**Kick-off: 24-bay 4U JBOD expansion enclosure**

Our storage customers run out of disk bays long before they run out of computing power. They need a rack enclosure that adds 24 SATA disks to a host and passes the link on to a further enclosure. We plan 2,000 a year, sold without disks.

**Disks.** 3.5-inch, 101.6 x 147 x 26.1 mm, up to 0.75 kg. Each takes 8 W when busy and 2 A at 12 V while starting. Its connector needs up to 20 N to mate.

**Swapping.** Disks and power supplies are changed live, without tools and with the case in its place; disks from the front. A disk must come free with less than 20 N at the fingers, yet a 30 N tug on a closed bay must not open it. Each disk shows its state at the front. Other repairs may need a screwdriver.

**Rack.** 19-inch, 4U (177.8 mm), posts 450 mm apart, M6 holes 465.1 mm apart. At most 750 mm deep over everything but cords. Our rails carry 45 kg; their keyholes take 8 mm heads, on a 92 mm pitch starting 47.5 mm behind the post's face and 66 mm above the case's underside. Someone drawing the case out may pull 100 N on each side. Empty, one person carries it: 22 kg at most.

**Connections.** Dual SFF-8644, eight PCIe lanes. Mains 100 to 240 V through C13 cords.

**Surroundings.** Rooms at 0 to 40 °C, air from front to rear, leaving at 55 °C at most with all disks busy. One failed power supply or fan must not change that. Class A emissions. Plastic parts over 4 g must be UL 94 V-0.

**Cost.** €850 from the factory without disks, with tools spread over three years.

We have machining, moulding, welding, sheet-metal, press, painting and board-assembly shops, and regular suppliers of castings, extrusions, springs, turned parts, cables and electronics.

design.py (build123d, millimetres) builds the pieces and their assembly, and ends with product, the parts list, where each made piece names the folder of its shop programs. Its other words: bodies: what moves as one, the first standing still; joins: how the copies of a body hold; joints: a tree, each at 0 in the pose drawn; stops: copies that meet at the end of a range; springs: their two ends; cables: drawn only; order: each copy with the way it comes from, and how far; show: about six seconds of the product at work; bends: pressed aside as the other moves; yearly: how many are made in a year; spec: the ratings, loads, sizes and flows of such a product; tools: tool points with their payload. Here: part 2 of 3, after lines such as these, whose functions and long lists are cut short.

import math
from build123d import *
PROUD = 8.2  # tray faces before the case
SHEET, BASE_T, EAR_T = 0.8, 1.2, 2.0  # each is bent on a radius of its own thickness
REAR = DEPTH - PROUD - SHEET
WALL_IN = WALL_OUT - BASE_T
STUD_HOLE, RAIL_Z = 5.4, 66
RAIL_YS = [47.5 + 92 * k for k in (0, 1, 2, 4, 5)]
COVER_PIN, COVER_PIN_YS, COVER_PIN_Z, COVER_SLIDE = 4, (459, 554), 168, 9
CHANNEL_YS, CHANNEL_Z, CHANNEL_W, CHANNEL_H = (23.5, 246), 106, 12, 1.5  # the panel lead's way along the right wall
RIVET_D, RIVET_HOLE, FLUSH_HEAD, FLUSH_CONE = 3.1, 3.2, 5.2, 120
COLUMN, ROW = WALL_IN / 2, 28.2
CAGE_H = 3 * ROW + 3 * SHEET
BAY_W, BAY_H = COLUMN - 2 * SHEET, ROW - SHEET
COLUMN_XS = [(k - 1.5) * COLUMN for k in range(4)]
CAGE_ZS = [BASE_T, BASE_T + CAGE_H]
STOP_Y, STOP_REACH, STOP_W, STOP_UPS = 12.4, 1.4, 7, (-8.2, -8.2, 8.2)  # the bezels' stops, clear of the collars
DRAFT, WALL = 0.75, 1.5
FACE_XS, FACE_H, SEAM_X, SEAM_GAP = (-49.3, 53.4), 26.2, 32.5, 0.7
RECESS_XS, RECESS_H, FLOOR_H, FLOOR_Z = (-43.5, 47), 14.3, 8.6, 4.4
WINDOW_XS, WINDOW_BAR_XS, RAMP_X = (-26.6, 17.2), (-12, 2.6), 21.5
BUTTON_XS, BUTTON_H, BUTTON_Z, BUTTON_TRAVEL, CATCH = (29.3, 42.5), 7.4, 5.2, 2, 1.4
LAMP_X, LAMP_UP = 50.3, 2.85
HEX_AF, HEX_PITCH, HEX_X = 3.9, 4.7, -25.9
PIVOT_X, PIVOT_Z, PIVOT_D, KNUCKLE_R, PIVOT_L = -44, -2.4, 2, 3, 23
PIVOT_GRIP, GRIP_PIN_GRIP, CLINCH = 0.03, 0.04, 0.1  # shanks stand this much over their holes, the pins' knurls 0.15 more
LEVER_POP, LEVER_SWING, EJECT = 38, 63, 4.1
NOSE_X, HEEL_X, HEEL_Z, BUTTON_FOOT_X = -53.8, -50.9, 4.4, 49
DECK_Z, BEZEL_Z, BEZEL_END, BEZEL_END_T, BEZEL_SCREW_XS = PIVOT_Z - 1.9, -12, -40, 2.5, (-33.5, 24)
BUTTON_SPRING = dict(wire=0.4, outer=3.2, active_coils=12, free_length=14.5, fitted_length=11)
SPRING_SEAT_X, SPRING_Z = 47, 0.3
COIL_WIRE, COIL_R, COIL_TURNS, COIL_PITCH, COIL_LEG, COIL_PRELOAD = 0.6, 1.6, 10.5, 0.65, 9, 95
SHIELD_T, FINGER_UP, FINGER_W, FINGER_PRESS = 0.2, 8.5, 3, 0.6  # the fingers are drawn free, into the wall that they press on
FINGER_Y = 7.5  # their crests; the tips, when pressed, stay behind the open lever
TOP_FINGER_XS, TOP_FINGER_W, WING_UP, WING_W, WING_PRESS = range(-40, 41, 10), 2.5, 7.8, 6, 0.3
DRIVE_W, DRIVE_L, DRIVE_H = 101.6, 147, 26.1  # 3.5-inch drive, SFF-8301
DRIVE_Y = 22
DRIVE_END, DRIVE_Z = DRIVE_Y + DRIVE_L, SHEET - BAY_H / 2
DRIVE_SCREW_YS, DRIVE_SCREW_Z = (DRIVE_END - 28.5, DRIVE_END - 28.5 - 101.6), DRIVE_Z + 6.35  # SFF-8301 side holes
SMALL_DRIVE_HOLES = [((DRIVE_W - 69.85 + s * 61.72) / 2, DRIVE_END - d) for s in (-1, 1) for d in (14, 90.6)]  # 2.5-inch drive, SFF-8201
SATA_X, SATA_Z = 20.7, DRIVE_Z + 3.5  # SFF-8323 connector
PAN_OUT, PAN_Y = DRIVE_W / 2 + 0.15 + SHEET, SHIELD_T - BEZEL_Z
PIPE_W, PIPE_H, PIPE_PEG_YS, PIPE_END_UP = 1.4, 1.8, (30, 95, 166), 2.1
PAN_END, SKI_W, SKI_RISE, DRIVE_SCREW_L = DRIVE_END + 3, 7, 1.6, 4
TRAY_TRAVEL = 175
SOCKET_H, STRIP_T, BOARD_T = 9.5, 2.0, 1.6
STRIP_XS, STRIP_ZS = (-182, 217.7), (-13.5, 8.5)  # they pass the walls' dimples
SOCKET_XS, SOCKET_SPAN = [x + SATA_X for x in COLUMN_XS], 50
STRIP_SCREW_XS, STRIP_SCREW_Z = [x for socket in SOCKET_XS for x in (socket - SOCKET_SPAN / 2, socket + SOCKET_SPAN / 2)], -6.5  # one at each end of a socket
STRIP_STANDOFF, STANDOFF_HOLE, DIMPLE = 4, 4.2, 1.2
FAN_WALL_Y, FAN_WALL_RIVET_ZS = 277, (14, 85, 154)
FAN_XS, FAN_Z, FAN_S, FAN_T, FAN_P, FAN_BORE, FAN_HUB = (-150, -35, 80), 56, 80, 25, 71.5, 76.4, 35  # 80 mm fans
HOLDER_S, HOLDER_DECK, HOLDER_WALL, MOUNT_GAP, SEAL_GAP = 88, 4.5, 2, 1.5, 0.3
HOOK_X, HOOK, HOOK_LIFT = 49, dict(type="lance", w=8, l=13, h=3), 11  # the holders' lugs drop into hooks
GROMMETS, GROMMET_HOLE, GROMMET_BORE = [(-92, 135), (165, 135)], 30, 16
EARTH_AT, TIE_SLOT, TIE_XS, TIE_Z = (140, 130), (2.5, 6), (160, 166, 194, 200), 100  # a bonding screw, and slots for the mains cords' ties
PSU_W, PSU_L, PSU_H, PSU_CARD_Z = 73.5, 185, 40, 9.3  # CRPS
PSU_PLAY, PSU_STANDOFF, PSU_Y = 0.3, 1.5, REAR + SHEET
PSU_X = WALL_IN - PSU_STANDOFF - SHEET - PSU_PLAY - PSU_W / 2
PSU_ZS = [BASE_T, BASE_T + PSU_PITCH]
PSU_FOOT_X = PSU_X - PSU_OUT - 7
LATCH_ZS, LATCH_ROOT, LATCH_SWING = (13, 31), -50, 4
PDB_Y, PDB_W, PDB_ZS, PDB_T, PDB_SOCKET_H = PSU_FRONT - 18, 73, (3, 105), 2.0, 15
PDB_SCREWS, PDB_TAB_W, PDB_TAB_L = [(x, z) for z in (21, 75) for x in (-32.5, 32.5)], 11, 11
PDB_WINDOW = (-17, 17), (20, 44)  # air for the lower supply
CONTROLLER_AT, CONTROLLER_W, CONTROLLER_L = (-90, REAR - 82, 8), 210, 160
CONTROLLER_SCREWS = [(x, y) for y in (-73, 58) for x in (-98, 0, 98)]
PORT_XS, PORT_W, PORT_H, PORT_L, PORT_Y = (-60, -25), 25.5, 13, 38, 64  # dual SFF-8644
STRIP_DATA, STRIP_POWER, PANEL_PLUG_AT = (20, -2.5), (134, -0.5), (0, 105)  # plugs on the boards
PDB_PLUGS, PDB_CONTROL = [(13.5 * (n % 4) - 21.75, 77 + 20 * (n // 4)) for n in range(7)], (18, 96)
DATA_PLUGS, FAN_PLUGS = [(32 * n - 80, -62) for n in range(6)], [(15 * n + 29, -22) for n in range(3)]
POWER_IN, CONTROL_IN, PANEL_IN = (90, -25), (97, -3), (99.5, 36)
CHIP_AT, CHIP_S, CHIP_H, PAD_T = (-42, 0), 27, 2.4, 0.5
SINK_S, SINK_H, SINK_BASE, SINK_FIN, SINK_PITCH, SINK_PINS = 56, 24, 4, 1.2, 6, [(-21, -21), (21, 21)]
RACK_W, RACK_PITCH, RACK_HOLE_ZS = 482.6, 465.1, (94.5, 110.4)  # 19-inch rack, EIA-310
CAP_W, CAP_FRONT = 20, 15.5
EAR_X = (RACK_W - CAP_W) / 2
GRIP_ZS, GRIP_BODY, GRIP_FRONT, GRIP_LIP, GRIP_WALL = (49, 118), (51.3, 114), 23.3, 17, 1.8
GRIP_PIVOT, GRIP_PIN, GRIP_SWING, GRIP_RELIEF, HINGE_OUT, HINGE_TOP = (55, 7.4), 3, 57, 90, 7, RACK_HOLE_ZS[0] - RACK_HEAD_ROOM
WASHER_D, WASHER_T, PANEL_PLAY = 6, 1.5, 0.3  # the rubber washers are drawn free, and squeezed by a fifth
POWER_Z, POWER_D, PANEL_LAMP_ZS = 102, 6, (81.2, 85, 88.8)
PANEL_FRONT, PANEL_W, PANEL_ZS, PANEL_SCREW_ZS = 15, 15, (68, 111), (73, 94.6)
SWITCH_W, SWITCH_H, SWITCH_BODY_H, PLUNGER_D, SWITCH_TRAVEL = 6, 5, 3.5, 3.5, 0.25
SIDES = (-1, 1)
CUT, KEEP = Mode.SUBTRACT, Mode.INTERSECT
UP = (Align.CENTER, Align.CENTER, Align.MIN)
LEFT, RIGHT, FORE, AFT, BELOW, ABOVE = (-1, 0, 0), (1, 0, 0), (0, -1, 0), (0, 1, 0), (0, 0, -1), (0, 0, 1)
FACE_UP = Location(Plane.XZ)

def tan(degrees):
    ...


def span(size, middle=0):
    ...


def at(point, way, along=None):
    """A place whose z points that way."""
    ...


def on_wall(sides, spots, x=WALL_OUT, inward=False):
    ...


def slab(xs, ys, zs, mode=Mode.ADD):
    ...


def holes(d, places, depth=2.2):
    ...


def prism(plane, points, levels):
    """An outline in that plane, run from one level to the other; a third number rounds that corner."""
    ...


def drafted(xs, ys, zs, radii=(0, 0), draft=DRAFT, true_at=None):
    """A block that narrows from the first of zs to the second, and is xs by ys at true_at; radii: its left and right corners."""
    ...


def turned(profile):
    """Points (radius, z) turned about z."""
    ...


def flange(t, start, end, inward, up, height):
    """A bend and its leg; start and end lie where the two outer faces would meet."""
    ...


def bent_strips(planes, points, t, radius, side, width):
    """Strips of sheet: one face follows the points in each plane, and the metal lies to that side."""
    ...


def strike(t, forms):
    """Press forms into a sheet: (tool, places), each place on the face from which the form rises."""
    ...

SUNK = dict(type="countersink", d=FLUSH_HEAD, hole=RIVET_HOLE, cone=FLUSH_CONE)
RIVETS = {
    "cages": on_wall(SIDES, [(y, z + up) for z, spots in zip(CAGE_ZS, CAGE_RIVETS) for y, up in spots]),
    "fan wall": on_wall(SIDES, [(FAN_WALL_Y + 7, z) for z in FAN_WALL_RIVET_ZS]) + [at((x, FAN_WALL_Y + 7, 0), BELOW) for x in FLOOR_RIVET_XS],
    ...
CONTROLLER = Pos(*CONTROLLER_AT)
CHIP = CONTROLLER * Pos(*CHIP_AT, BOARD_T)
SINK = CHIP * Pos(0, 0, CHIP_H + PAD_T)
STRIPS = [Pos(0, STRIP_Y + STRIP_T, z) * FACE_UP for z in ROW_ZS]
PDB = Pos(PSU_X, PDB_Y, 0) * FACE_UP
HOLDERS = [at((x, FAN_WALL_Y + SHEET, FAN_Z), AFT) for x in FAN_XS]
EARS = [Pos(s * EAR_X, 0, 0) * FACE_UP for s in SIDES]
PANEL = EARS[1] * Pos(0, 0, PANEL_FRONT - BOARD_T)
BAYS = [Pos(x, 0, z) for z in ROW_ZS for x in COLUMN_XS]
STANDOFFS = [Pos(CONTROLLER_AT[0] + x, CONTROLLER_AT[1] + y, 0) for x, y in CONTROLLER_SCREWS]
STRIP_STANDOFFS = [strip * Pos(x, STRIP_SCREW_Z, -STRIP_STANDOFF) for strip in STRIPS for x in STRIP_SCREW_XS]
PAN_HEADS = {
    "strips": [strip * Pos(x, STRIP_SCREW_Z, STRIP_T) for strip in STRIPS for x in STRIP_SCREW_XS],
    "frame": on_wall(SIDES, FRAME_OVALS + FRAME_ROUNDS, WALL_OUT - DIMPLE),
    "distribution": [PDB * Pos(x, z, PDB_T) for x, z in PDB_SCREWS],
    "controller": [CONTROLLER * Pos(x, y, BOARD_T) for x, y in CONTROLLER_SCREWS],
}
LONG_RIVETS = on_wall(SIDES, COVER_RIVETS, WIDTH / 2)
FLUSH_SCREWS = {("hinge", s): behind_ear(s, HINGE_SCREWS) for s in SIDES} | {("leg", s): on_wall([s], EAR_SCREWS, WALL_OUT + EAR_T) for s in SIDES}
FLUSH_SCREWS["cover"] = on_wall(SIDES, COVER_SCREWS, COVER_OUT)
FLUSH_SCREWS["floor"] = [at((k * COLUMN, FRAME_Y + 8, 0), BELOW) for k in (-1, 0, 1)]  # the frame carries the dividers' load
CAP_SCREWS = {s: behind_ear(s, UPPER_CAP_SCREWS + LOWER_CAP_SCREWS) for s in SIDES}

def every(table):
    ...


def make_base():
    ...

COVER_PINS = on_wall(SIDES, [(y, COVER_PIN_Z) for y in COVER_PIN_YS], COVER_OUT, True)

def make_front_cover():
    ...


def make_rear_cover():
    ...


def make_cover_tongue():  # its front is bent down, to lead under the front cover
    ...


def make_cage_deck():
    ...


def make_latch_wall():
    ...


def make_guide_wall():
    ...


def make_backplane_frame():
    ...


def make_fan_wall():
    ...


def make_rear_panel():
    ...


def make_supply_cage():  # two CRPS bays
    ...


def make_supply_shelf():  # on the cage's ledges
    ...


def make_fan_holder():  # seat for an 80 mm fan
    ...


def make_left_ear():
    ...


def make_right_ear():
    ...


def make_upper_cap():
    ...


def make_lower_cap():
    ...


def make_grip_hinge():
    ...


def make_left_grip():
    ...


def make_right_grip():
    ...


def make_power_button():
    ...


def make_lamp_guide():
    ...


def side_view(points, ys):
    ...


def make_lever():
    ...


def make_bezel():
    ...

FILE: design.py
def over_button_foot():
    heel, toe = (BUTTON_XS[1] - 0.4, SPRING_Z - 2.9), (BUTTON_FOOT_X + 1, BEZEL_Z + 1.5)
    return side_view([heel, toe, (80, toe[1]), (80, SPRING_Z), (heel[0], SPRING_Z)], span(3))

def make_release_button():
    left, right, under = SEAM_X + SEAM_GAP / 2 + WALL, BUTTON_XS[1], FLOOR_Z - WALL - 0.15
    with BuildPart() as button:
        add(drafted(BUTTON_XS, span(BUTTON_H), (2.5, BUTTON_Z), (0.5, 0.5), true_at=2.5))
        add(drafted((right - 2.7, right - 0.5), span(BUTTON_H - 1), (BUTTON_Z, BUTTON_Z + 1), (0.8, 0.8), 20, BUTTON_Z))  # finger ridge
        # Flange behind the recess, spring barrel, and a fin whose long foot runs on the shield
        slab((left, right), span(12), (under - 1.3, under))
        add(drafted((left + 0.2, right - 0.2), span(5.8), (under - 1.3, SPRING_Z - 2.9)))
        add(drafted((left + 0.5, BUTTON_FOOT_X), span(1.4), (SPRING_Z - 2.9, BEZEL_Z + 0.15)) - over_button_foot())
        with Locations(at((SPRING_SEAT_X - BUTTON_SPRING["fitted_length"], 0, SPRING_Z), RIGHT)):
            Cone(1.7, 1.8, 8, align=UP, mode=CUT)
    return button.part


def coil(outer, wire, length):
    return turned([(outer / 2 - wire, 0), (outer / 2, 0), (outer / 2, length), (outer / 2 - wire, length)])


def make_button_spring():
    return coil(BUTTON_SPRING["outer"], BUTTON_SPRING["wire"], BUTTON_SPRING["fitted_length"])


COIL_H = COIL_TURNS * COIL_PITCH


def make_lever_spring():  # about the pin
    with BuildPart() as spring:
        with Locations((0, 0, -(COIL_H + COIL_WIRE) / 2)):
            add(coil(2 * COIL_R + COIL_WIRE + 0.02, COIL_WIRE + 0.02, COIL_H + COIL_WIRE))
        with Locations(*[at((0, s * COIL_R, -s * (COIL_H / 2 - 0.01)), RIGHT) for s in SIDES]):
            Cylinder(COIL_WIRE / 2, COIL_LEG, align=UP)
    return spring.part


def make_shield():
    y, root, top, r = -BEZEL_Z, PIVOT_X - KNUCKLE_R, FACE_H / 2 - 1, 4 * SHIELD_T
    crest = ROW - BAY_H / 2 + WING_PRESS
    with BuildPart() as shield:
        # Earthing fingers: on the latch wall, on the guide wall's stop, and on the tray or deck above
        fingers = [(root + 0.5, y), (root - 4.2, y), (SHIELD_T - FINGER_PRESS - BAY_W / 2 - 0.1, FINGER_Y), (0.9 - BAY_W / 2, FINGER_Y - 2.1)]
        add(bent_strips([Plane.XY.offset(s * FINGER_UP) for s in SIDES], fingers, SHIELD_T, r, Side.RIGHT, FINGER_W))
        wings = [(-root - 0.5, PAN_Y), (-root + 0.8, PAN_Y), (FACE_XS[1], STOP_Y + WING_PRESS)]
        add(bent_strips([Plane.XY.offset(s * WING_UP) for s in SIDES], wings, SHIELD_T, r, Side.RIGHT, WING_W))
        fingers = [(PAN_Y, top - 0.5), (PAN_Y, top + 1.1), (y + 6.3, crest - SHIELD_T + 0.05), (y + 8, crest - 1.1)]
        add(bent_strips([Plane.YZ.offset(x) for x in TOP_FINGER_XS], fingers, SHIELD_T, 1.5 * r, Side.LEFT, TOP_FINGER_W))
        with BuildSketch(Plane.XZ.offset(-y)):
            RectangleRounded(-2 * root, 2 * top, 1)
            RectangleRounded(BUTTON_FOOT_X + 0.3, 7, 1, align=(Align.MIN, Align.CENTER))  # the button's track
            with Locations(*[(HEX_X + (k + abs(row) / 2) * HEX_PITCH, row * HEX_PITCH * math.sqrt(3) / 2) for row in (-1, 0, 1) for k in range(10 - abs(row))]):
                RegularPolygon(HEX_AF / 2, 6, major_radius=False, rotation=30, mode=CUT)
            with Locations(*[(x, 0) for x in BEZEL_SCREW_XS]):
                Circle(1.3, mode=CUT)
        extrude(amount=-SHIELD_T)
    return shield.part


DRIVE_SCREWS = on_wall(SIDES, [(y, DRIVE_SCREW_Z) for y in DRIVE_SCREW_YS], PAN_OUT)
BEZEL_SCREWS = [at((x, PAN_Y + SHEET, 0), AFT) for x in BEZEL_SCREW_XS]
PAN_FORMS = [
    (dict(SUNK, d=5.6, hole=3.7), DRIVE_SCREWS),
    (dict(SUNK, d=5), [at((x, y, -BAY_H / 2), BELOW) for x, y in SMALL_DRIVE_HOLES]),
    (dict(SUNK, d=3.2, hole=2.1, cone=90), on_wall([1], [(y, 0) for y in PIPE_PEG_YS], PAN_OUT - SHEET, True)),
]


def make_tray_pan():
    low, half, end = -BAY_H / 2, PAN_OUT - 2 * SHEET, DRIVE_END
    top = BAY_H / 2 - 0.4
    with BuildPart() as pan:
        slab((-half, half), (PAN_Y + 2 * SHEET, end), (low, DRIVE_Z))
        for s in SIDES:
            add(flange(SHEET, (s * PAN_OUT, DRIVE_Y, low), (s * PAN_OUT, end, low), (-s, 0, 0), ABOVE, top - low))
            # The walls' tips lead the tray in, ahead of drive and light pipe
            add(prism(Plane.YZ, [(end, low + 3 * SHEET), (PAN_END - 1.5, low + 3 * SHEET), (PAN_END, low + 5), (PAN_END, top - 3), (end, top)], span(SHEET, s * (PAN_OUT - SHEET / 2))))
        chamfer(pan.edges().filter_by(Axis.X).group_by(Axis.Z)[-1].group_by(Axis.Y)[0], 3)
        skis = [(end - 1, DRIVE_Z), (end + 0.4, DRIVE_Z), (PAN_END, DRIVE_Z + SKI_RISE)]  # they lift it onto the ledges
        add(bent_strips([Plane.YZ.offset(s * (half - SKI_W / 2)) for s in SIDES], skis, SHEET, SHEET, Side.RIGHT, SKI_W))
        slab((0, BUTTON_FOOT_X + 0.3), (PAN_Y, PAN_Y + SHEET), span(7))  # behind the button's track
        add(flange(SHEET, (3 - half, PAN_Y, low), (half - 3, PAN_Y, low), AFT, ABOVE, BAY_H - 1.2))
        with BuildSketch(Plane.XZ.offset(-PAN_Y)):
            with Locations((sum(WINDOW_XS) / 2, 0)):
                RectangleRounded(WINDOW_XS[1] - WINDOW_XS[0] + 4, 17, 2)
        extrude(amount=-SHEET, mode=CUT)
        with BuildSketch(Plane.XY.offset(low)):
            with Locations((16, 55), (16, 122)):
                RectangleRounded(44, 56, 4)
        extrude(amount=SHEET, mode=CUT)
        holes(2.6, BEZEL_SCREWS)
        strike(SHEET, PAN_FORMS)
    return pan.part


def make_light_pipe(staked=True):
    near, far, end = PAN_OUT, PAN_OUT + PIPE_W, PAN_END - 0.5
    rod = [(LAMP_X - 0.5, -PROUD), (LAMP_X + 0.5, -PROUD), (LAMP_X + 0.7, -3), (LAMP_X + 0.7, 11, 15), (far, DRIVE_Y - 1, 15), (far, end),
           (near, end), (near, DRIVE_Y - 0.8, 15), (LAMP_X - 0.7, 11.2, 15), (LAMP_X - 0.7, -3)]
    head = [(1, SHEET - 0.55), (1.55, SHEET), (0, SHEET)] if staked else [(1, SHEET + 0.35), (0, SHEET + 0.35)]
    with BuildPart() as pipe:
        for s in SIDES:  # the rear ends draw together, to enter clear of the wall's stops and collars
            middle = [(-PROUD, LAMP_UP), (PIPE_PEG_YS[1] + 5, LAMP_UP), (end, PIPE_END_UP)]
            side = [(y, s * z + k * PIPE_H / 2) for k in SIDES for y, z in middle[::k]]
            add(prism(Plane.XY, rod, span(FACE_H)) & prism(Plane.YZ, side, (0, BAY_W)))
        for y in PIPE_PEG_YS:  # bridges with pegs that are heat-staked in the pan
            slab((near, far - 0.2), span(4, y), span(2 * PIPE_END_UP + 0.6))
        with Locations(*on_wall([1], [(y, 0) for y in PIPE_PEG_YS], near, True)):
            add(turned([(0, 0), (1, 0), *head]))
    return pipe.part

# ---- Boards and their sink
def board(xs, ys, t, screws, d=3.2, data_plugs=(), windows=()):
    with BuildPart() as part:
        slab(xs, ys, (0, t))
        for window in windows:
            slab(*window, (0, t), CUT)
        fillet(part.edges().filter_by(Axis.Z), 1)
        holes(d, [Pos(x, y, 0) for x, y in screws])
        for x, y in data_plugs:  # SFF-8087 pegs
            holes(1.55, [Pos(x + s * 8, y, 0) for s in SIDES])
    return part.part


def make_backplane():
    return board(STRIP_XS, STRIP_ZS, STRIP_T, [(x, STRIP_SCREW_Z) for x in STRIP_SCREW_XS], data_plugs=[STRIP_DATA])


def make_controller_board():
    return board(span(CONTROLLER_W), span(CONTROLLER_L), BOARD_T, CONTROLLER_SCREWS + [(CHIP_AT[0] + x, CHIP_AT[1] + y) for x, y in SINK_PINS], data_plugs=DATA_PLUGS)


def make_distribution_board():  # its screws bond the supplies' earthed return to the case
    return board(span(PDB_W), PDB_ZS, PDB_T, PDB_SCREWS, windows=[PDB_WINDOW])


def make_panel_board():
    return board(span(PANEL_W), PANEL_ZS, BOARD_T, [(0, z) for z in PANEL_SCREW_ZS], 2.5)


def sink_section():
    """Fins stand at one pitch, but for a lane at each push pin."""
    fins = [k * SINK_PITCH for k in (-4.5, -2.5, -1.5, -0.5, 0.5, 1.5, 2.5, 4.5)]
    comb = [p for x in fins for p in ((x - SINK_FIN * 0.6, SINK_BASE), (x - SINK_FIN / 2, SINK_H), (x + SINK_FIN / 2, SINK_H), (x + SINK_FIN * 0.6, SINK_BASE))]
    return [(comb[0][0], 0), *comb, (comb[-1][0], 0)]


def make_heat_sink():
    with BuildPart() as sink:
        add(side_view(sink_section(), span(SINK_S)))
        holes(3.2, [Pos(x, y, 0) for x, y in SINK_PINS], SINK_BASE)
    return sink.part


# ---- Bought parts
def make_rivet(grip_length):
    r = RIVET_D / 2
    return turned([(0, 0), (FLUSH_HEAD / 2, 0), (r, (r - FLUSH_HEAD / 2) / tan(FLUSH_CONE / 2)), (r, -grip_length), (2.3, -grip_length), (2.1, -grip_length - 0.5), (1, -grip_length - 0.5), (0.8, 0.8 - grip_length), (0, 0.8 - grip_length)])


def with_cross(screw, top, d):
    with BuildPart() as part:
        add(screw)
        for xs, ys in ((d * 0.9, d * 0.2), (d * 0.2, d * 0.9)):
            slab(span(xs), span(ys), (top - 0.2 * d, top), CUT)
    return part.part


def flush_screw(d, length, head=FLUSH_HEAD):
    return with_cross(turned([(0, 0), (head / 2, 0), (d / 2, (d - head) / 2 / tan(FLUSH_CONE / 2)), (d / 2, -length), (0, -length)]), 0, d)


def make_button_head_screw():
    with BuildPart() as screw:
        add(turned([(0, 1.65), (1.2, 1.65), (2.6, 0.66), (2.85, 0.25), (2.85, 0), (1.5, 0), (1.5, -5), (0, -5)]))
        with BuildSketch(Plane.XY.offset(1.65)):
            RegularPolygon(1, 6, major_radius=False)
        extrude(amount=-1, mode=CUT)
    return screw.part


def make_tapping_screw():
    return with_cross(turned([(0, 1.8), (1.4, 1.8), (2.1, 1), (2.1, 0), (1.1, 0), (1.1, -4.7), (0.2, -6.5), (0, -6.5)]), 1.8, 2.2)


def dowel(d, length):
    return turned([(0, 0), (0.4 * d, 0), (d / 2, 0.1 * d), (d / 2, length - 0.1 * d), (0.4 * d, length), (0, length)])


def make_rail_stud():
    shank = (STUD_HOLE + CLINCH) / 2
    return turned([(0, -BASE_T), (shank, -BASE_T), (shank, 0), (3.2, 0), (3.2, 0.3), (2.2, 0.3), (2.2, 2.2), (4, 2.2), (4, 3.1), (3.5, 3.6), (0, 3.6)])


def make_drive():
    with BuildPart() as drive:
        slab(span(DRIVE_W), (DRIVE_Y, DRIVE_END), (DRIVE_Z, DRIVE_Z + DRIVE_H))
        chamfer(drive.edges().filter_by(Axis.Y), 1)
        slab(span(45, SATA_X), (DRIVE_END - 5.5, DRIVE_END), (DRIVE_Z, SATA_Z + 3.7), CUT)
        slab(span(33.4, SATA_X), (DRIVE_END - 5.5, DRIVE_END - 0.3), span(1.2, SATA_Z))  # the plug's tongue
        holes(3.5, DRIVE_SCREWS, PAN_OUT - DRIVE_W / 2 + 3.6)  # SFF-8301 lets a screw in by 3.56
    return drive.part


def edge_socket(length, width, height, card_l, card_t, depth):
    """An upright socket with a funnel at its slot."""
    with BuildPart() as socket:
        slab(span(length), span(width), (0, height))
        slab(span(card_l + 0.4), span(card_t + 0.3), (height - depth, height), CUT)
        add(drafted(span(card_l + 0.4), span(card_t + 0.3), (height, height - 1.3), draft=45), mode=CUT)
    return socket.part


INLET_X, INLET_Z = -17, 23
INLET = span(21, INLET_X), (-20, 0), span(29, INLET_Z)


def make_mains_inlet():  # IEC C14
    with BuildPart() as inlet:
        slab(*INLET)
        slab(span(16.3, INLET_X), (-18, 0), span(24.25, INLET_Z), CUT)
        for x, z, length in ((-2, -7, 12), (-2, 7, 12), (2, 0, 15)):
            slab(span(4, INLET_X + x), (-18, length - 18), span(2, INLET_Z + z))
    return inlet.part


def make_supply_card():  # CRPS card edge
    with BuildPart() as card:
        slab(span(64), (-PSU_L - 11, -PSU_L), span(BOARD_T, PSU_CARD_Z))
    return card.part


def make_supply():
    """Its rear face lies at y = 0."""
    with BuildPart() as supply:
        slab(span(PSU_W), (-PSU_L, 0), (0, PSU_H))
        chamfer(supply.edges().filter_by(Axis.Y), 0.8)
        slab((-PSU_W / 2, 5 - PSU_W / 2), (LATCH_ROOT - 2, 0), (LATCH_ZS[0] + 0.8, LATCH_ZS[1] - 0.8), CUT)
        slab(*INLET, CUT)
        for outer in (18, 14, 10):  # its fan's grille
            with Locations(at((15, -2, PSU_H / 2), AFT)):
                add(coil(2 * outer, 2.8, 2), mode=CUT)
    return supply.part


def make_supply_latch():
    x = 0.2 - PSU_W / 2
    with BuildPart() as latch:
        slab((x, x + 0.6), (LATCH_ROOT - 2, 4), (LATCH_ZS[0] + 1, LATCH_ZS[1] - 1))
        add(prism(Plane.XY, [(x, -14.5), (x - 2.2, -8), (x, -8), (x, -8.6), (x - 1.4, -8.6), (x + 0.6, -14.5)], span(10, sum(LATCH_ZS) / 2)))  # its barb, folded back to a square catch
    return latch.part


def make_latch_tab():
    return prism(Plane.YZ, [(4, LATCH_ZS[0]), (24.5, LATCH_ZS[0], 1.5), (24.5, LATCH_ZS[1], 1.5), (4, LATCH_ZS[1])], span(3, 1 - PSU_W / 2))


def make_supply_handle():
    with BuildPart() as handle:
        add(prism(Plane.XZ, [(-8, 4, 3), (34, 4, 3), (34, 14), (-8, 14)], (-4, 0)))
        add(prism(Plane.XZ, [(-5, 7), (31, 7), (31, 14), (-5, 14)], (-4, 0)), mode=CUT)
    return handle.part


def make_fan_frame():
    with BuildPart() as frame:
        with BuildSketch(Plane.XY, Plane.XY.offset(FAN_T - 4)):
            RectangleRounded(FAN_S, FAN_S, 3.5)
        extrude(amount=4)
        Cylinder(FAN_S / 2 - 0.2, FAN_T, align=UP)
        Cylinder(FAN_BORE / 2, FAN_T, align=UP, mode=CUT)
        with Locations((0, 0, FAN_T - 3)):  # motor base, struts and guard rings, at the outlet
            Cylinder(FAN_HUB / 2, 3, align=UP)
            for turn in (0, 90):
                Box(FAN_BORE + 1, 4, 3, rotation=(0, 0, turn), align=UP)
            add([coil(d, 1.2, 3) for d in (50, 64)])
        holes(4.3, [Pos(s * FAN_P / 2, u * FAN_P / 2, 0) for s in SIDES for u in SIDES], FAN_T)
    return frame.part


def make_fan_rotor():
    with BuildPart() as rotor:
        with Locations((0, 0, 0.6)):
            Cylinder(FAN_HUB / 2, FAN_T - 3.7, align=UP)
        with Locations((0, 0, 11)):
            with PolarLocations(25, 7):
                Box(21, 22, 1.2, rotation=(50, 0, 0))
    return rotor.part


def make_fan_mount():
    deck, fan = HOLDER_DECK, HOLDER_DECK + MOUNT_GAP
    return turned([(0, deck - 3.5), (3.2, deck - 3.5), (3.2, deck - 2), (2.15, deck - 2), (2.15, deck), (3.2, deck), (3.2, fan), (2.15, fan), (2.15, fan + 4), (2.8, fan + 4), (1, fan + 9), (0, fan + 9)])


def make_grommet():
    r, lip = GROMMET_HOLE / 2, GROMMET_BORE / 2
    return turned([(r - 3, -2.5), (r + 0.2, -2.5), (r + 1.2, 0), (r, 0), (r, SHEET), (r + 2.5, SHEET), (r + 2.5, SHEET + 2.5), (r - 3, SHEET + 2.5), (r - 3, SHEET), (lip, SHEET), (lip, 0), (r - 3, 0)])


def make_earth_screw():
    return with_cross(turned([(0, 3.6), (2.6, 3.6), (4, 2.4), (4, 0), (2, 0), (2, -5.5), (0, -5.5)]), 3.6, 4)


def make_host_port():
    with BuildPart() as port:
        slab(span(PORT_W), span(PORT_L), (0, PORT_H))
        for s in SIDES:
            slab(span(10.5, s * 5.75), (-PORT_L / 2 + 12, PORT_L / 2), (1, PORT_H - 1), CUT)
    return port.part


def block(w, length, h):
    return Box(w, length, h, align=UP)


PUSH_SPRING = 6


def make_push_pin():
    top, under = SINK_BASE + PUSH_SPRING, -CHIP_H - PAD_T - BOARD_T
    return turned([(0, top + 1.5), (3, top + 1.5), (3, top), (1.5, top), (1.5, under), (2, under), (0.8, under - 3), (0, under - 3)])


def make_switch_body():
    side, top = SWITCH_W / 2, SWITCH_BODY_H
    leg = [(side - 0.3, 1), (side - 0.3, 1.3), (side + 0.7, 1.3), (side + 0.7, 0.3), (side + 1.5, 0.3), (side + 1.5, 0), (side + 0.4, 0), (side + 0.4, 1)]
    with BuildPart() as body:
        Box(SWITCH_W, SWITCH_W, top - 0.4, align=UP)
        slab(span(SWITCH_W - 0.3), span(SWITCH_W - 0.3), (top - 0.4, top))  # its cover, and the pegs that rivet it on
        with Locations((0, 0, top)), GridLocations(0.76 * SWITCH_W, 0.76 * SWITCH_W, 2, 2):
            Cylinder(0.07 * SWITCH_W, 0.2, align=UP)
        holes(PLUNGER_D + 0.2, [Pos(0, 0, top)], 1.3)
        add([side_view([(s * x, z) for x, z in leg], span(0.7, y)) for s in SIDES for y in span(4.5)])
    return body.part


def make_switch_plunger():
    r, foot = PLUNGER_D / 2, SWITCH_BODY_H - 0.8
    return turned([(0, foot), (r, foot), (r, SWITCH_H - 0.15), (r - 0.15, SWITCH_H), (0, SWITCH_H)])


if __name__ == "__main__":
    deck, latch_wall, guide_wall, upper_cap, lower_cap, hinge = make_cage_deck(), make_latch_wall(), make_guide_wall(), make_upper_cap(), make_lower_cap(), make_grip_hinge()
    pan, bezel, lever, button, shield, pipe = make_tray_pan(), make_bezel(), make_lever(), make_release_button(), make_shield(), make_light_pipe()
    lever_spring, button_spring, lever_pin, drive = make_lever_spring(), make_button_spring(), dowel(PIVOT_D, PIVOT_L), make_drive()
    strip, holder, fan_frame, fan_rotor, fan_mount, grommet = make_backplane(), make_fan_holder(), make_fan_frame(), make_fan_rotor(), make_fan_mount(), make_grommet()
    supply, supply_latch, supply_handle, port, push_pin = make_supply(), make_supply_latch(), make_supply_handle(), make_host_port(), make_push_pin()
    sata, card_socket = edge_socket(42, 5.6, SOCKET_H, 33.4, 1.2, 5.5), edge_socket(71, 9, PDB_SOCKET_H, 64, 1.6, 8.5)
    rivet, button_head, tapping, stud, cover_pin = make_rivet(BASE_T + SHEET), make_button_head_screw(), make_tapping_screw(), make_rail_stud(), dowel(COVER_PIN + CLINCH, 4)
    long_rivet, flush, cap_screw, drive_screw = make_rivet(BASE_T + 2 * SHEET), flush_screw(3, 5), flush_screw(3, 8), flush_screw(3.5, DRIVE_SCREW_L, 5.6)
    standoff, push_spring, grip_pin, washer = coil(4.2, 0.6, CONTROLLER_AT[2]), coil(4.6, 0.5, PUSH_SPRING), dowel(GRIP_PIN, CAP_W), coil(WASHER_D, (WASHER_D - GRIP_PIN) / 2, WASHER_T)
    short_standoff, latch_tab, inlet, card = coil(4.2, 0.6, STRIP_STANDOFF), make_latch_tab(), make_mains_inlet(), make_supply_card()
    walls = [(x, z) for z in CAGE_ZS for x in COLUMN_XS]
    fans = [place * Pos(0, 0, HOLDER_DECK + MOUNT_GAP) for place in HOLDERS]
    supplies = [Pos(PSU_X, PSU_Y, z) for z in PSU_ZS]
    assembly = Compound(children=[
        make_base(),  # Base-1
        make_front_cover(),  # Front cover-1
        make_rear_cover(),  # Rear cover-1
        make_cover_tongue(),  # Cover tongue-1
        *[place * deck for z in CAGE_ZS for place in (Pos(0, 0, z), Location((0, 0, z + CAGE_H), (0, 180, 0)))],  # Cage deck
        *[Pos(x - COLUMN / 2, 0, z) * latch_wall for x, z in walls],  # Latch wall
        *[Pos(x + COLUMN / 2, 0, z) * guide_wall for x, z in walls],  # Guide wall
        make_backplane_frame(),  # Backplane frame-1
        make_fan_wall(),  # Fan wall-1
        make_rear_panel(),  # Rear panel-1
        make_supply_cage(),  # Supply cage-1
        make_supply_shelf(),  # Supply shelf-1
        make_left_ear(),  # Left ear-1
        make_right_ear(),  # Right ear-1
        *[place * upper_cap for place in EARS],  # Upper ear cap
        *[place * lower_cap for place in EARS],  # Lower ear cap
        *[place * hinge for place in EARS],  # Grip hinge
        EARS[0] * make_left_grip(),  # Left grip-1
        EARS[1] * make_right_grip(),  # Right grip-1
        *[place * at((-CAP_W / 2, *GRIP_PIVOT), RIGHT) * grip_pin for place in EARS],  # Grip pin
        *[place * at((s * HINGE_OUT, *GRIP_PIVOT), (s, 0, 0)) * washer for place in EARS for s in SIDES],  # Friction washer
        EARS[1] * Pos(0, POWER_Z) * make_power_button(),  # Power button-1
        EARS[1] * make_lamp_guide(),  # Lamp guide-1
        PANEL * make_panel_board(),  # Panel board-1
        PANEL * Pos(0, POWER_Z, BOARD_T) * make_switch_body(),  # Power switch-1
        PANEL * Pos(0, POWER_Z, BOARD_T) * make_switch_plunger(),  # Switch plunger-1
        *[PANEL * at((0, z, 0), BELOW) * tapping for z in PANEL_SCREW_ZS],  # Panel screw
        *[bay * pan for bay in BAYS],  # Tray pan
        *[bay * FACE_UP * bezel for bay in BAYS],  # Bezel
        *[bay * FACE_UP * lever for bay in BAYS],  # Lever
        *[bay * FACE_UP * button for bay in BAYS],  # Release button
        *[bay * shield for bay in BAYS],  # Shield
        *[bay * pipe for bay in BAYS],  # Light pipe
        *[bay * Pos(PIVOT_X, -PIVOT_Z, -PIVOT_L / 2) * lever_pin for bay in BAYS],  # Lever pin
        *[bay * Pos(PIVOT_X, -PIVOT_Z, 0) * lever_spring for bay in BAYS],  # Lever spring
        *[bay * at((SPRING_SEAT_X, -SPRING_Z, 0), LEFT) * button_spring for bay in BAYS],  # Button spring
        *[bay * place * tapping for bay in BAYS for place in BEZEL_SCREWS],  # Bezel screw
        *[bay * drive for bay in BAYS],  # Drive
        *[bay * place * drive_screw for bay in BAYS for place in DRIVE_SCREWS],  # Drive screw
        *[place * strip for place in STRIPS],  # Backplane
        *[place * Pos(x, SATA_Z, STRIP_T) * sata for place in STRIPS for x in SOCKET_XS],  # Drive socket
        *[place * holder for place in HOLDERS],  # Fan holder
        *[place * fan_frame for place in fans],  # Fan
        *[place * fan_rotor for place in fans],  # Fan rotor
        *[place * Pos(s * FAN_P / 2, u * FAN_P / 2) * fan_mount for place in HOLDERS for s in SIDES for u in SIDES],  # Fan mount
        *[at((x, FAN_WALL_Y, z), AFT) * grommet for x, z in GROMMETS],  # Grommet
        at((EARTH_AT[0], REAR, EARTH_AT[1]), AFT) * make_earth_screw(),  # Earth screw-1
        PDB * make_distribution_board(),  # Distribution board-1
        *[at((PSU_X, PDB_Y, z + PSU_CARD_Z), AFT) * card_socket for z in PSU_ZS],  # Supply socket
        *[place * supply for place in supplies],  # Power supply
        *[place * inlet for place in supplies],  # Mains inlet
        *[place * card for place in supplies],  # Supply card
        *[place * supply_latch for place in supplies],  # Supply latch
        *[place * latch_tab for place in supplies],  # Latch tab
        *[place * supply_handle for place in supplies],  # Supply handle
        CONTROLLER * make_controller_board(),  # Controller board-1
        *[CONTROLLER * Pos(x, PORT_Y, BOARD_T) * port for x in PORT_XS],  # Host port
        CHIP * block(CHIP_S, CHIP_S, CHIP_H),  # Switch chip-1
        CHIP * Pos(0, 0, CHIP_H) * block(CHIP_S - 2, CHIP_S - 2, PAD_T),  # Thermal pad-1
        SINK * make_heat_sink(),  # Heat sink-1
        *[SINK * Pos(x, y) * push_pin for x, y in SINK_PINS],  # Push pin
        *[SINK * Pos(x, y, SINK_BASE) * push_spring for x, y in SINK_PINS],  # Push pin spring
        *[place * standoff for place in STANDOFFS],  # Standoff
        *[place * short_standoff for place in STRIP_STANDOFFS],  # Strip standoff
        *[place * stud for place in on_wall(SIDES, [(y, RAIL_Z) for y in RAIL_YS])],  # Rail stud
        *[place * cover_pin for place in COVER_PINS],  # Cover pin
        *[place * rivet for place in every(RIVETS)],  # Rivet
        *[place * button_head for place in every(PAN_HEADS)],  # Screw, nylon patch

        *[place * long_rivet for place in LONG_RIVETS],  # Cover rivet
        *[place * flush for place in every(FLUSH_SCREWS)],  # Flush screw
        *[place * cap_screw for place in every(CAP_SCREWS)],  # Cap screw
    ])


# ---- The product
def made(name, material, finish, **more):
    return {name: dict(folder=name.lower().replace(" ", "_"), material=material, finish=finish, **more)}


def bought(name, what, material=None, finish=None, grams=None, **more):
    return {name: {"bought": what} | {k: v for k, v in dict(material=material, finish=finish, grams=grams).items() if v} | more}


def thread(d, pitch, start, end, male=True):
    return {"male": male, "d": d, "pitch": pitch, "from": list(start), "to": list(end)}


def shank(d, pitch, length):
    return [thread(d, pitch, (0, 0, -0.65), (0, 0, -length))]


STEEL, ZINC, PLASTIC, BLACK = "galvanised steel DX51D", "zinc steel", "PC-ABS V0", "#2b2d2c plastic"
SUPPLY = "CRPS power supply 185 x 73.5 x 40, 100-240 V to 12 V, 550 W, self-cooled, with its own fuse, ORing and IEC C14 mains socket, plastic parts over 4 g UL 94 V-0"
FAN = "axial fan 80 x 80 x 25, 12 V 7 W 68 CFM 200 Pa, four-wire, with outlet guard, plastic UL 94 V-0"
SWITCH = "tactile switch 6 x 6 x 5, surface mount, 3.5 N"
SCREW = "Screw, nylon patch"
PIECES = {}
for entry in [
    *[made(name, STEEL, ZINC) for name in ("Base", "Front cover", "Rear cover", "Cover tongue", "Cage deck", "Latch wall", "Guide wall", "Backplane frame", "Fan wall", "Rear panel",
                                           "Supply cage", "Supply shelf", "Grip hinge", "Tray pan")],
    *[made(name, "steel DC01", "#2b2b2b paint") for name in ("Left ear", "Right ear")],
    *[made(name, PLASTIC, BLACK) for name in ("Upper ear cap", "Lower ear cap", "Left grip", "Right grip", "Bezel", "Lever", "Fan holder")],
    made("Power button", PLASTIC, "#b8b8b8 plastic"),
    made("Release button", "acetal (POM)", "#8c8c8c plastic"),
    made("Light pipe", "PC", "#a8d838 plastic", set=True),
    made("Lamp guide", "PC", "#a8d838 plastic"),
    made("Shield", "stainless spring steel 301", "stainless steel", flexible=True),
    made("Lever spring", "spring steel", "steel", flexible=True),
    made("Button spring", "spring steel", "steel"),
    *[made(name, "FR4", "green") for name in ("Backplane", "Controller board", "Distribution board", "Panel board")],
    made("Heat sink", "aluminium 6063-T6", "black anodised aluminium"),
    bought("Lever pin", "hinge pin 2 x 23, knurled to 2.15 over 2.5 at one end", "stainless steel", "stainless steel"),
    bought("Grip pin", "hinge pin 3 x 20, knurled to 3.15 at one end", "steel", "blackened steel"),
    bought("Friction washer", "self-adhesive flat rubber washer 6 x 3 x 1.5, 50 Shore A", "rubber EPDM", "black rubber", 0.04),
    bought("Bezel screw", "TAPPING 2.2x6.5"),
    bought("Panel screw", "TAPPING 2.2x6.5"),
    bought(SCREW, "ISO7380 M3x5"),
    bought("Standoff", "STANDOFF M3x8"),
    bought("Strip standoff", "STANDOFF M3x4"),
    bought("Flush screw", "thin flat head screw M3 x 5, cross recess, thread lock patch", "steel", ZINC, threads=shank(3, 0.5, 5)),
    bought("Cap screw", "thin flat head screw for plastics 3 x 8, cross recess", "steel", ZINC, threads=shank(3, -1.3, 8)),
    bought("Drive screw", "thin flat head drive screw 6-32 UNC x 5/32, cross recess", "steel", ZINC, threads=shank(3.5, 0.794, DRIVE_SCREW_L), prop=True),  # packed loose, they go in with a drive
    bought("Rivet", "semi-tubular rivet 3.1 x 3.5, countersunk head, steel, grips 2", "mild steel", ZINC, set=True),
    bought("Cover rivet", "semi-tubular rivet 3.1 x 4.3, countersunk head, steel, grips 2.8", "mild steel", ZINC, set=True),
    bought("Rail stud", "self-clinching keyhole stud, knurled, head 8, for 1.2 sheet", "steel", ZINC),
    bought("Cover pin", "self-clinching pin 4 x 4, knurled, for 0.8 sheet", "steel", ZINC),
    bought("Drive", "3.5-inch SATA hard disk drive, 8 W", "aluminium", "#303030 paint", 650, prop=True,
           threads=[thread(3.5, 0.794, (s * DRIVE_W / 2, y, DRIVE_SCREW_Z), (s * (DRIVE_W / 2 - 3.6), y, DRIVE_SCREW_Z), False) for s in SIDES for y in DRIVE_SCREW_YS]),
    bought("Drive socket", "SATA backplane connector, 22 contacts, upright, surface mount with through-hole hold-downs", "LCP", "black plastic", 3),
    bought("Supply socket", "CRPS card edge connector 2 x 25, upright, 70 A, plastic UL 94 V-0", "LCP", "black plastic", 10),
    bought("Host port", "dual SFF-8644 receptacle with cage and EMI fingers, press-fit", "nickel silver", "nickel", 14),
    bought("Switch chip", "PCIe Gen 3 switch chip, 32 lanes, BGA 27 x 27, 8 W", "epoxy", "black plastic", 5),
    bought("Thermal pad", "thermal pad 25 x 25 x 0.5, 6 W/mK", "silicone", "grey rubber", 1),
    bought("Push pin", "heat sink push pin 3 x 16, nylon", "PA6", "white plastic", 0.2, flexible=True),
    bought("Push pin spring", "compression spring 0.5 x 4.6, free length 10, 10 N at 6", "spring steel", "steel", 0.1),
    bought("Fan", FAN, "PBT-GF30", "black plastic", 65),
    bought("Fan rotor", FAN, "PBT-GF30", "black plastic", 40),
    bought("Fan mount", "pull-through silicone fan mount for 4.3 holes", "silicone", "black rubber", 0.3),
    bought("Grommet", "rubber grommet with slit membrane for a 30 mm hole, 30 x 16, 0.8 mm panel", "rubber EPDM", "black rubber", 3),
    bought("Earth screw", "pan head screw M4 x 6 with captive toothed washer, cross recess", "steel", ZINC, threads=[thread(4, 0.7, (0, 0, 0), (0, 0, -5.5))]),
    bought("Power supply", SUPPLY, "steel", ZINC, 850),
    bought("Mains inlet", SUPPLY, "PA6", "black plastic", 8),
    bought("Supply card", SUPPLY, "FR4", "green", 2),
    bought("Supply latch", SUPPLY, "stainless steel", "stainless steel", 6, flexible=True),
    bought("Latch tab", SUPPLY, "PC-ABS V0", "#4f8fd0 plastic", 1),
    bought("Supply handle", SUPPLY, "PC-ABS V0", "black plastic", 3),
    bought("Power switch", SWITCH, "PA6", "black plastic", 0.25),
    bought("Switch plunger", SWITCH, "POM", "grey plastic", 0.03),
]:
    PIECES |= entry


def copies(name, first, count):
    return [f"{name}-{first + k}" for k in range(count)]


def own(name, n, each):
    """The copies that belong to the n-th of several like units."""
    return copies(name, (n - 1) * each + 1, each)


def put(names, way=None, travel=30):
    return {"put": [names] if isinstance(names, str) else names} | ({"from": list(way), "travel": travel} if way else {})


def group(name, *steps):
    return {"group": name, "steps": list(steps)}


def fasten(names, places, travel=12):
    """Steps that put fasteners in, each along its own axis."""
    ways = {}
    for name, place in zip(names, places):
        ways.setdefault(tuple(round(v) for v in place.z_axis.direction), []).append(name)
    return [put(some, way, travel) for way, some in ways.items()]


def stage(name, table, key):
    keys = list(table)
    return fasten(copies(name, 1 + sum(len(table[k]) for k in keys[:keys.index(key)]), len(table[key])), table[key])


def joint(name, kind, on, point, axis, limits=None, **more):
    return dict(name=name, type=kind, on=on, moves=name, at=list(point), axis=list(axis), **more) | ({"range": limits} if limits else {})


bodies, joints, joins, stops, springs, bends = {"frame": []}, [], [], [], [], []
order = [put("Base-1"), put(copies("Standoff", 1, len(STANDOFFS)), BELOW, 12), put(own("Rail stud", 1, 5), LEFT, 8), put(own("Rail stud", 2, 5), RIGHT, 8)]
joins += [[name, "Base-1", "press"] for name in copies("Standoff", 1, len(STANDOFFS)) + copies("Rail stud", 1, 10)]

for n in (1, 2):  # the cages are spot-welded
    decks, cage_walls = own("Cage deck", n, 2), own("Latch wall", n, 4) + own("Guide wall", n, 4)
    joins += [[wall, deck, "weld"] for wall in cage_walls for deck in decks]
    order += [group(f"cage {n}", put(decks[0]), put(cage_walls[:4], ABOVE), put(cage_walls[4:], ABOVE, 100), put(decks[1], ABOVE)), put(f"@cage {n}", ABOVE, 200)]
order += [*stage("Rivet", RIVETS, "cages"), put("Front cover-1", ABOVE), *fasten(copies("Cover rivet", 1, 4), LONG_RIVETS)]

joins += [[name, "Backplane frame-1", "press"] for name in copies("Strip standoff", 1, len(STRIP_STANDOFFS))]
for n in range(1, len(STRIPS) + 1):
    joins += [[socket, f"Backplane-{n}", "solder"] for socket in own("Drive socket", n, 4)]
    order += [group(f"strip {n}", put(f"Backplane-{n}"), put(own("Drive socket", n, 4), FORE))]
order += [group("backplane", put("Backplane frame-1"), put(copies("Strip standoff", 1, len(STRIP_STANDOFFS)), AFT, 8), *[put(f"@strip {n + 1}", FORE) for n in range(len(STRIPS))], *stage(SCREW, PAN_HEADS, "strips")),
          {"put": ["@backplane"], "path": [[0, 8, 0], [0, 0, 200]]}, *stage(SCREW, PAN_HEADS, "frame"), *stage("Flush screw", FLUSH_SCREWS, "floor"),
          put("Fan wall-1", ABOVE, 200), *stage("Rivet", RIVETS, "fan wall"), put(copies("Grommet", 1, 2), AFT, 10)]

joins += [[name, "Fan wall-1", "snap"] for name in copies("Grommet", 1, 2)]
for n, place in enumerate(HOLDERS, 1):
    bodies[f"fan {n}"] = [f"Fan rotor-{n}"]
    joints += [joint(f"fan {n}", "hinge", "frame", place.position, AFT)]
    joins += [[mount, f"{part}-{n}", "snap"] for mount in own("Fan mount", n, 4) for part in ("Fan holder", "Fan")] + [[f"Fan holder-{n}", "Fan wall-1", "snap"]]
    order += [group(f"fan box {n}", put(f"Fan holder-{n}"), put(own("Fan mount", n, 4), FORE, 20), put([f"Fan-{n}", f"Fan rotor-{n}"], AFT)),
              {"put": [f"@fan box {n}"], "path": [[0, 0, HOOK_LIFT], [0, 20, 0], [0, 0, 160]]}]

joins += [[socket, "Distribution board-1", "solder"] for socket in copies("Supply socket", 1, 2)] + [["Supply shelf-1", "Supply cage-1", "weld"]]  # spot welds
order += [group("distribution", put("Distribution board-1"), put(copies("Supply socket", 1, 2), AFT)),
          group("bays", put("Supply cage-1"), put("Supply shelf-1", AFT, PSU_L + 5), put("@distribution", FORE), *stage(SCREW, PAN_HEADS, "distribution")),
          put("@bays", ABOVE, 200), *stage("Rivet", RIVETS, "supply cage"), put("Rear panel-1", AFT), *stage("Rivet", RIVETS, "rear panel"), put("Earth screw-1", AFT, 12)]

joins += [[name, "Controller board-1", "solder"] for name in ("Switch chip-1", "Host port-1", "Host port-2")] + [["Thermal pad-1", "Heat sink-1", "glue"]]
joins += [[pin, "Controller board-1", "snap"] for pin in copies("Push pin", 1, 2)]
order += [group("controller", put("Controller board-1"), put(["Switch chip-1", "Host port-1", "Host port-2"], ABOVE), put("Thermal pad-1", ABOVE), put("Heat sink-1", ABOVE),
                put(copies("Push pin spring", 1, 2), ABOVE), put(copies("Push pin", 1, 2), ABOVE)),
          {"put": ["@controller"], "path": [[0, -20, 0], [0, 0, 200]]}, *stage(SCREW, PAN_HEADS, "controller")]

bodies["left grip"], bodies["power"] = ["Left grip-1", "Grip pin-1"], ["Power button-1", "Switch plunger-1"]
bodies["right grip"] = ["Right grip-1", "Grip pin-2", "Lamp guide-1", "Panel board-1", "Power switch-1", "Panel screw-1", "Panel screw-2"]
joins += [["Power switch-1", "Panel board-1", "solder"]]
order += [group("panel", put("Panel board-1"), put(["Power switch-1", "Switch plunger-1"], FORE)),
          group("controls", put("Right grip-1"), put(["Power button-1", "Lamp guide-1"], AFT), put("@panel", AFT), put(copies("Panel screw", 1, 2), AFT))]
for n, s, side in ((1, -1, "Left"), (2, 1, "Right")):
    name = f"{side.lower()} grip"
    joints += [joint(name, "hinge", "frame", (s * EAR_X, -GRIP_PIVOT[1], GRIP_PIVOT[0]), RIGHT, [0, GRIP_SWING], holds_by=[f"Friction washer-{2 * n}", f"{side} grip-1"])]
    joins += [[f"Grip pin-{n}", f"{side} grip-1", "press"]] + [[washer, f"Grip hinge-{n}", "glue"] for washer in own("Friction washer", n, 2)]
    stops += [dict(joint=name, at=0, between=[f"{side} grip-1", f"{side} ear-1"]), dict(joint=name, at=GRIP_SWING, between=[f"{side} grip-1", f"Lower ear cap-{n}"])]
    order += [group(f"{side} ear", put(f"{side} ear-1"), put(f"Grip hinge-{n}", FORE), *stage("Flush screw", FLUSH_SCREWS, ("hinge", s)),
                    put([f"Upper ear cap-{n}", f"Lower ear cap-{n}"], FORE), *stage("Cap screw", CAP_SCREWS, s), put(own("Friction washer", n, 2), FORE),
                    put("@controls" if s > 0 else "Left grip-1", FORE), put(f"Grip pin-{n}", (s, 0, 0))),
              put(f"@{side} ear", (s, 0, 0)), *stage("Flush screw", FLUSH_SCREWS, ("leg", s))]
joints += [joint("power", "slide", "right grip", (EAR_X, -GRIP_FRONT, POWER_Z), AFT, [0, SWITCH_TRAVEL])]  # the button lies loose on the plunger, with PANEL_PLAY

joins += [[pin, "Rear cover-1", "press"] for pin in copies("Cover pin", 1, 4)] + [["Cover tongue-1", "Rear cover-1", "weld"]]  # spot welds
order += [group("cover", put("Rear cover-1"), put("Cover tongue-1", BELOW), put(own("Cover pin", 1, 2), LEFT, 8), put(own("Cover pin", 2, 2), RIGHT, 8)),
          {"put": ["@cover"], "path": [[0, COVER_SLIDE, 0], [0, 0, 30]]}, *stage("Flush screw", FLUSH_SCREWS, "cover")]

for n, z in enumerate(PSU_ZS, 1):
    supply_name, latch = f"supply {n}", f"supply latch {n}"
    bodies[supply_name], bodies[latch] = [f"{name}-{n}" for name in ("Power supply", "Mains inlet", "Supply card", "Supply handle")], [f"Supply latch-{n}", f"Latch tab-{n}"]
    joints += [joint(supply_name, "slide", "frame", (PSU_X, PSU_Y, z + PSU_H / 2), AFT, [0, PSU_L + 15], comes_out=True, after={latch: LATCH_SWING}, holds_by=[f"Supply latch-{n}", "Supply cage-1"]),
               joint(latch, "hinge", supply_name, (PSU_X - PSU_W / 2 + 0.6, PSU_Y + LATCH_ROOT, z), BELOW, [0, LATCH_SWING])]  # a leaf that bends
    stops += [dict(joint=supply_name, at=0, between=[f"Power supply-{n}", "Supply cage-1"])]
    order += [put(bodies[supply_name] + bodies[latch], AFT, PSU_L + 15)]

for n, bay in enumerate(BAYS, 1):
    works, o = n <= len(COLUMN_XS), bay.position
    tray, lever_name, button_name = (f"{name} {n}" if works else "frame" for name in ("tray", "lever", "button"))
    c = {name: f"{name}-{n}" for name in ("Tray pan", "Bezel", "Shield", "Light pipe", "Lever pin", "Lever spring", "Button spring", "Drive", "Lever", "Release button")}
    joins += [[c["Lever pin"], c["Bezel"], "press"], [c["Light pipe"], c["Tray pan"], "stake"]]
    springs += [
        {"copy": c["Button spring"], "from": [tray, o + (SPRING_SEAT_X, -SPRING_Z, 0)], "to": [button_name, o + (SPRING_SEAT_X - BUTTON_SPRING["fitted_length"], -SPRING_Z, 0)]},
        {"copy": c["Lever spring"], "from": [tray, o + (PIVOT_X + COIL_LEG, COIL_R - PIVOT_Z, -COIL_H / 2)], "to": [lever_name, o + (PIVOT_X + COIL_LEG, -COIL_R - PIVOT_Z, COIL_H / 2)]},
    ]
    order += [group(f"latch {n}", put(c["Release button"]), put(c["Button spring"], RIGHT, 15)),
              group(f"carrier {n}", put(c["Tray pan"]), put(c["Light pipe"], RIGHT, 5)),
              group(f"tray {n}", put(c["Bezel"]), put(f"@latch {n}", AFT), put(c["Lever spring"], FORE),
                    put(c["Lever"], FORE) | {"aside": {c["Release button"]: [BUTTON_TRAVEL, 0, 0]}}, put(c["Lever pin"], ABOVE), put(c["Shield"], AFT),
                    put(f"@carrier {n}", AFT), put(own("Bezel screw", n, 2), AFT, 10), put(c["Drive"], ABOVE), *fasten(own("Drive screw", n, 4), DRIVE_SCREWS))]
    if works:
        wall = own("Latch wall", 2, 4)[n - 1]
        *fixed, lever_copy, button_copy = c.values()
        bodies |= {tray: fixed + own("Bezel screw", n, 2) + own("Drive screw", n, 4), lever_name: [lever_copy], button_name: [button_copy]}
        joints += [
            joint(tray, "slide", "frame", o, FORE, [0, TRAY_TRAVEL], comes_out=True, after={button_name: BUTTON_TRAVEL, lever_name: LEVER_POP}, holds_by=[lever_copy, wall]),
            joint(lever_name, "hinge", tray, o + (PIVOT_X, -PIVOT_Z, 0), BELOW, [0, LEVER_SWING], after={button_name: BUTTON_TRAVEL, tray: 20}, holds_by=[button_copy, lever_copy]),
            joint(button_name, "slide", tray, o + (sum(BUTTON_XS) / 2, -BUTTON_Z, 0), RIGHT, [0, BUTTON_TRAVEL]),
        ]
        stops += [dict(joint=lever_name, at=LEVER_SWING, between=[lever_copy, c["Bezel"]]), dict(joint=tray, at=0, between=[c["Bezel"], own("Guide wall", 2, 4)[n - 1]])]
        bends += [[c["Shield"], other] for other in (wall, own("Guide wall", 2, 4)[n - 1], "Cage deck-4")] + [[f"Shield-{n + len(COLUMN_XS)}", c["Tray pan"]]]
for turn in (0, 1):  # every other row; the levers are open on the way in, and shut last
    order += [put([f"@tray {n + 1}" for n in range(len(BAYS)) if n // len(COLUMN_XS) % 2 == turn], FORE, TRAY_TRAVEL + 10)]


def lead(d, finish, start, ways, end):
    """A cable from plug to plug, each (board, place on it, height, body), through points (place, direction, and a body if it moves)."""
    ends = [[body, (on * Pos(*spot, h)).position, on.z_axis.direction * math.copysign(1, h * s)] for (on, spot, h, body), s in ((start, 1), (end, -1))]
    return dict(d=d, finish=finish, through=[ends[0], *[[*(body or ["frame"]), point, way] for point, way, *body in ways], ends[1]])


def through_grommet(k, n, r=5.2):
    x, z = GROMMETS[k]
    return [((x + r * math.cos(n * math.pi / 3), FAN_WALL_Y + y, z + r * math.sin(n * math.pi / 3)), AFT) for y in (-8, 12)]


PLUG_H, BACK_PLUG, RUBBER = BOARD_T + 8, -8, "black rubber"
channel = WALL_IN + CHANNEL_H / 2
cables = [lead(5, "#b8bcc0 plastic", (on, STRIP_DATA, BACK_PLUG, "frame"), through_grommet(0, n), (CONTROLLER, DATA_PLUGS[n], PLUG_H, "frame")) for n, on in enumerate(STRIPS)]
cables += [lead(4, RUBBER, (on, STRIP_POWER, BACK_PLUG, "frame"), through_grommet(1, n), (PDB, PDB_PLUGS[n], PDB_T + 8, "frame")) for n, on in enumerate(STRIPS)]
cables += [lead(d, RUBBER, (PDB, start, PDB_T + h, "frame"), [((PSU_FOOT_X - 25, PDB_Y - 20, z), (-1, 1, 0))], (CONTROLLER, end, BOARD_T + h, "frame"))
           for d, start, end, h, z in ((4, PDB_PLUGS[-1], POWER_IN, 8, 80), (3, PDB_CONTROL, CONTROL_IN, 5, 95))]
cables += [lead(2.5, RUBBER, (at((x, FAN_WALL_Y + 22, FAN_Z), ABOVE), (0, 0), FAN_S / 2, "frame"), [((x, FAN_WALL_Y + 60, FAN_Z + 55), AFT)], (CONTROLLER, plug, BOARD_T + 5, "frame")) for x, plug in zip(FAN_XS, FAN_PLUGS)]
# The panel lead loops down to the grip's pin, where it only bends. It is a 6-way flat flexible cable, 3.5 x 0.3, whose bare ends thread through slot and channel; drawn round
slack = [((EAR_X + 3.5, -10, z), BELOW, "right grip") for z in (POWER_Z - 4, GRIP_PIVOT[0] + 12)]
slack += [((EAR_X, -8, GRIP_PIVOT[0] + 4), LEFT), *[((EAR_X - 4, -5.5, z), ABOVE) for z in (GRIP_PIVOT[0] + 12, HINGE_TOP - 2)], ((EAR_X - 7, -4, RACK_HOLE_ZS[0]), ABOVE)]
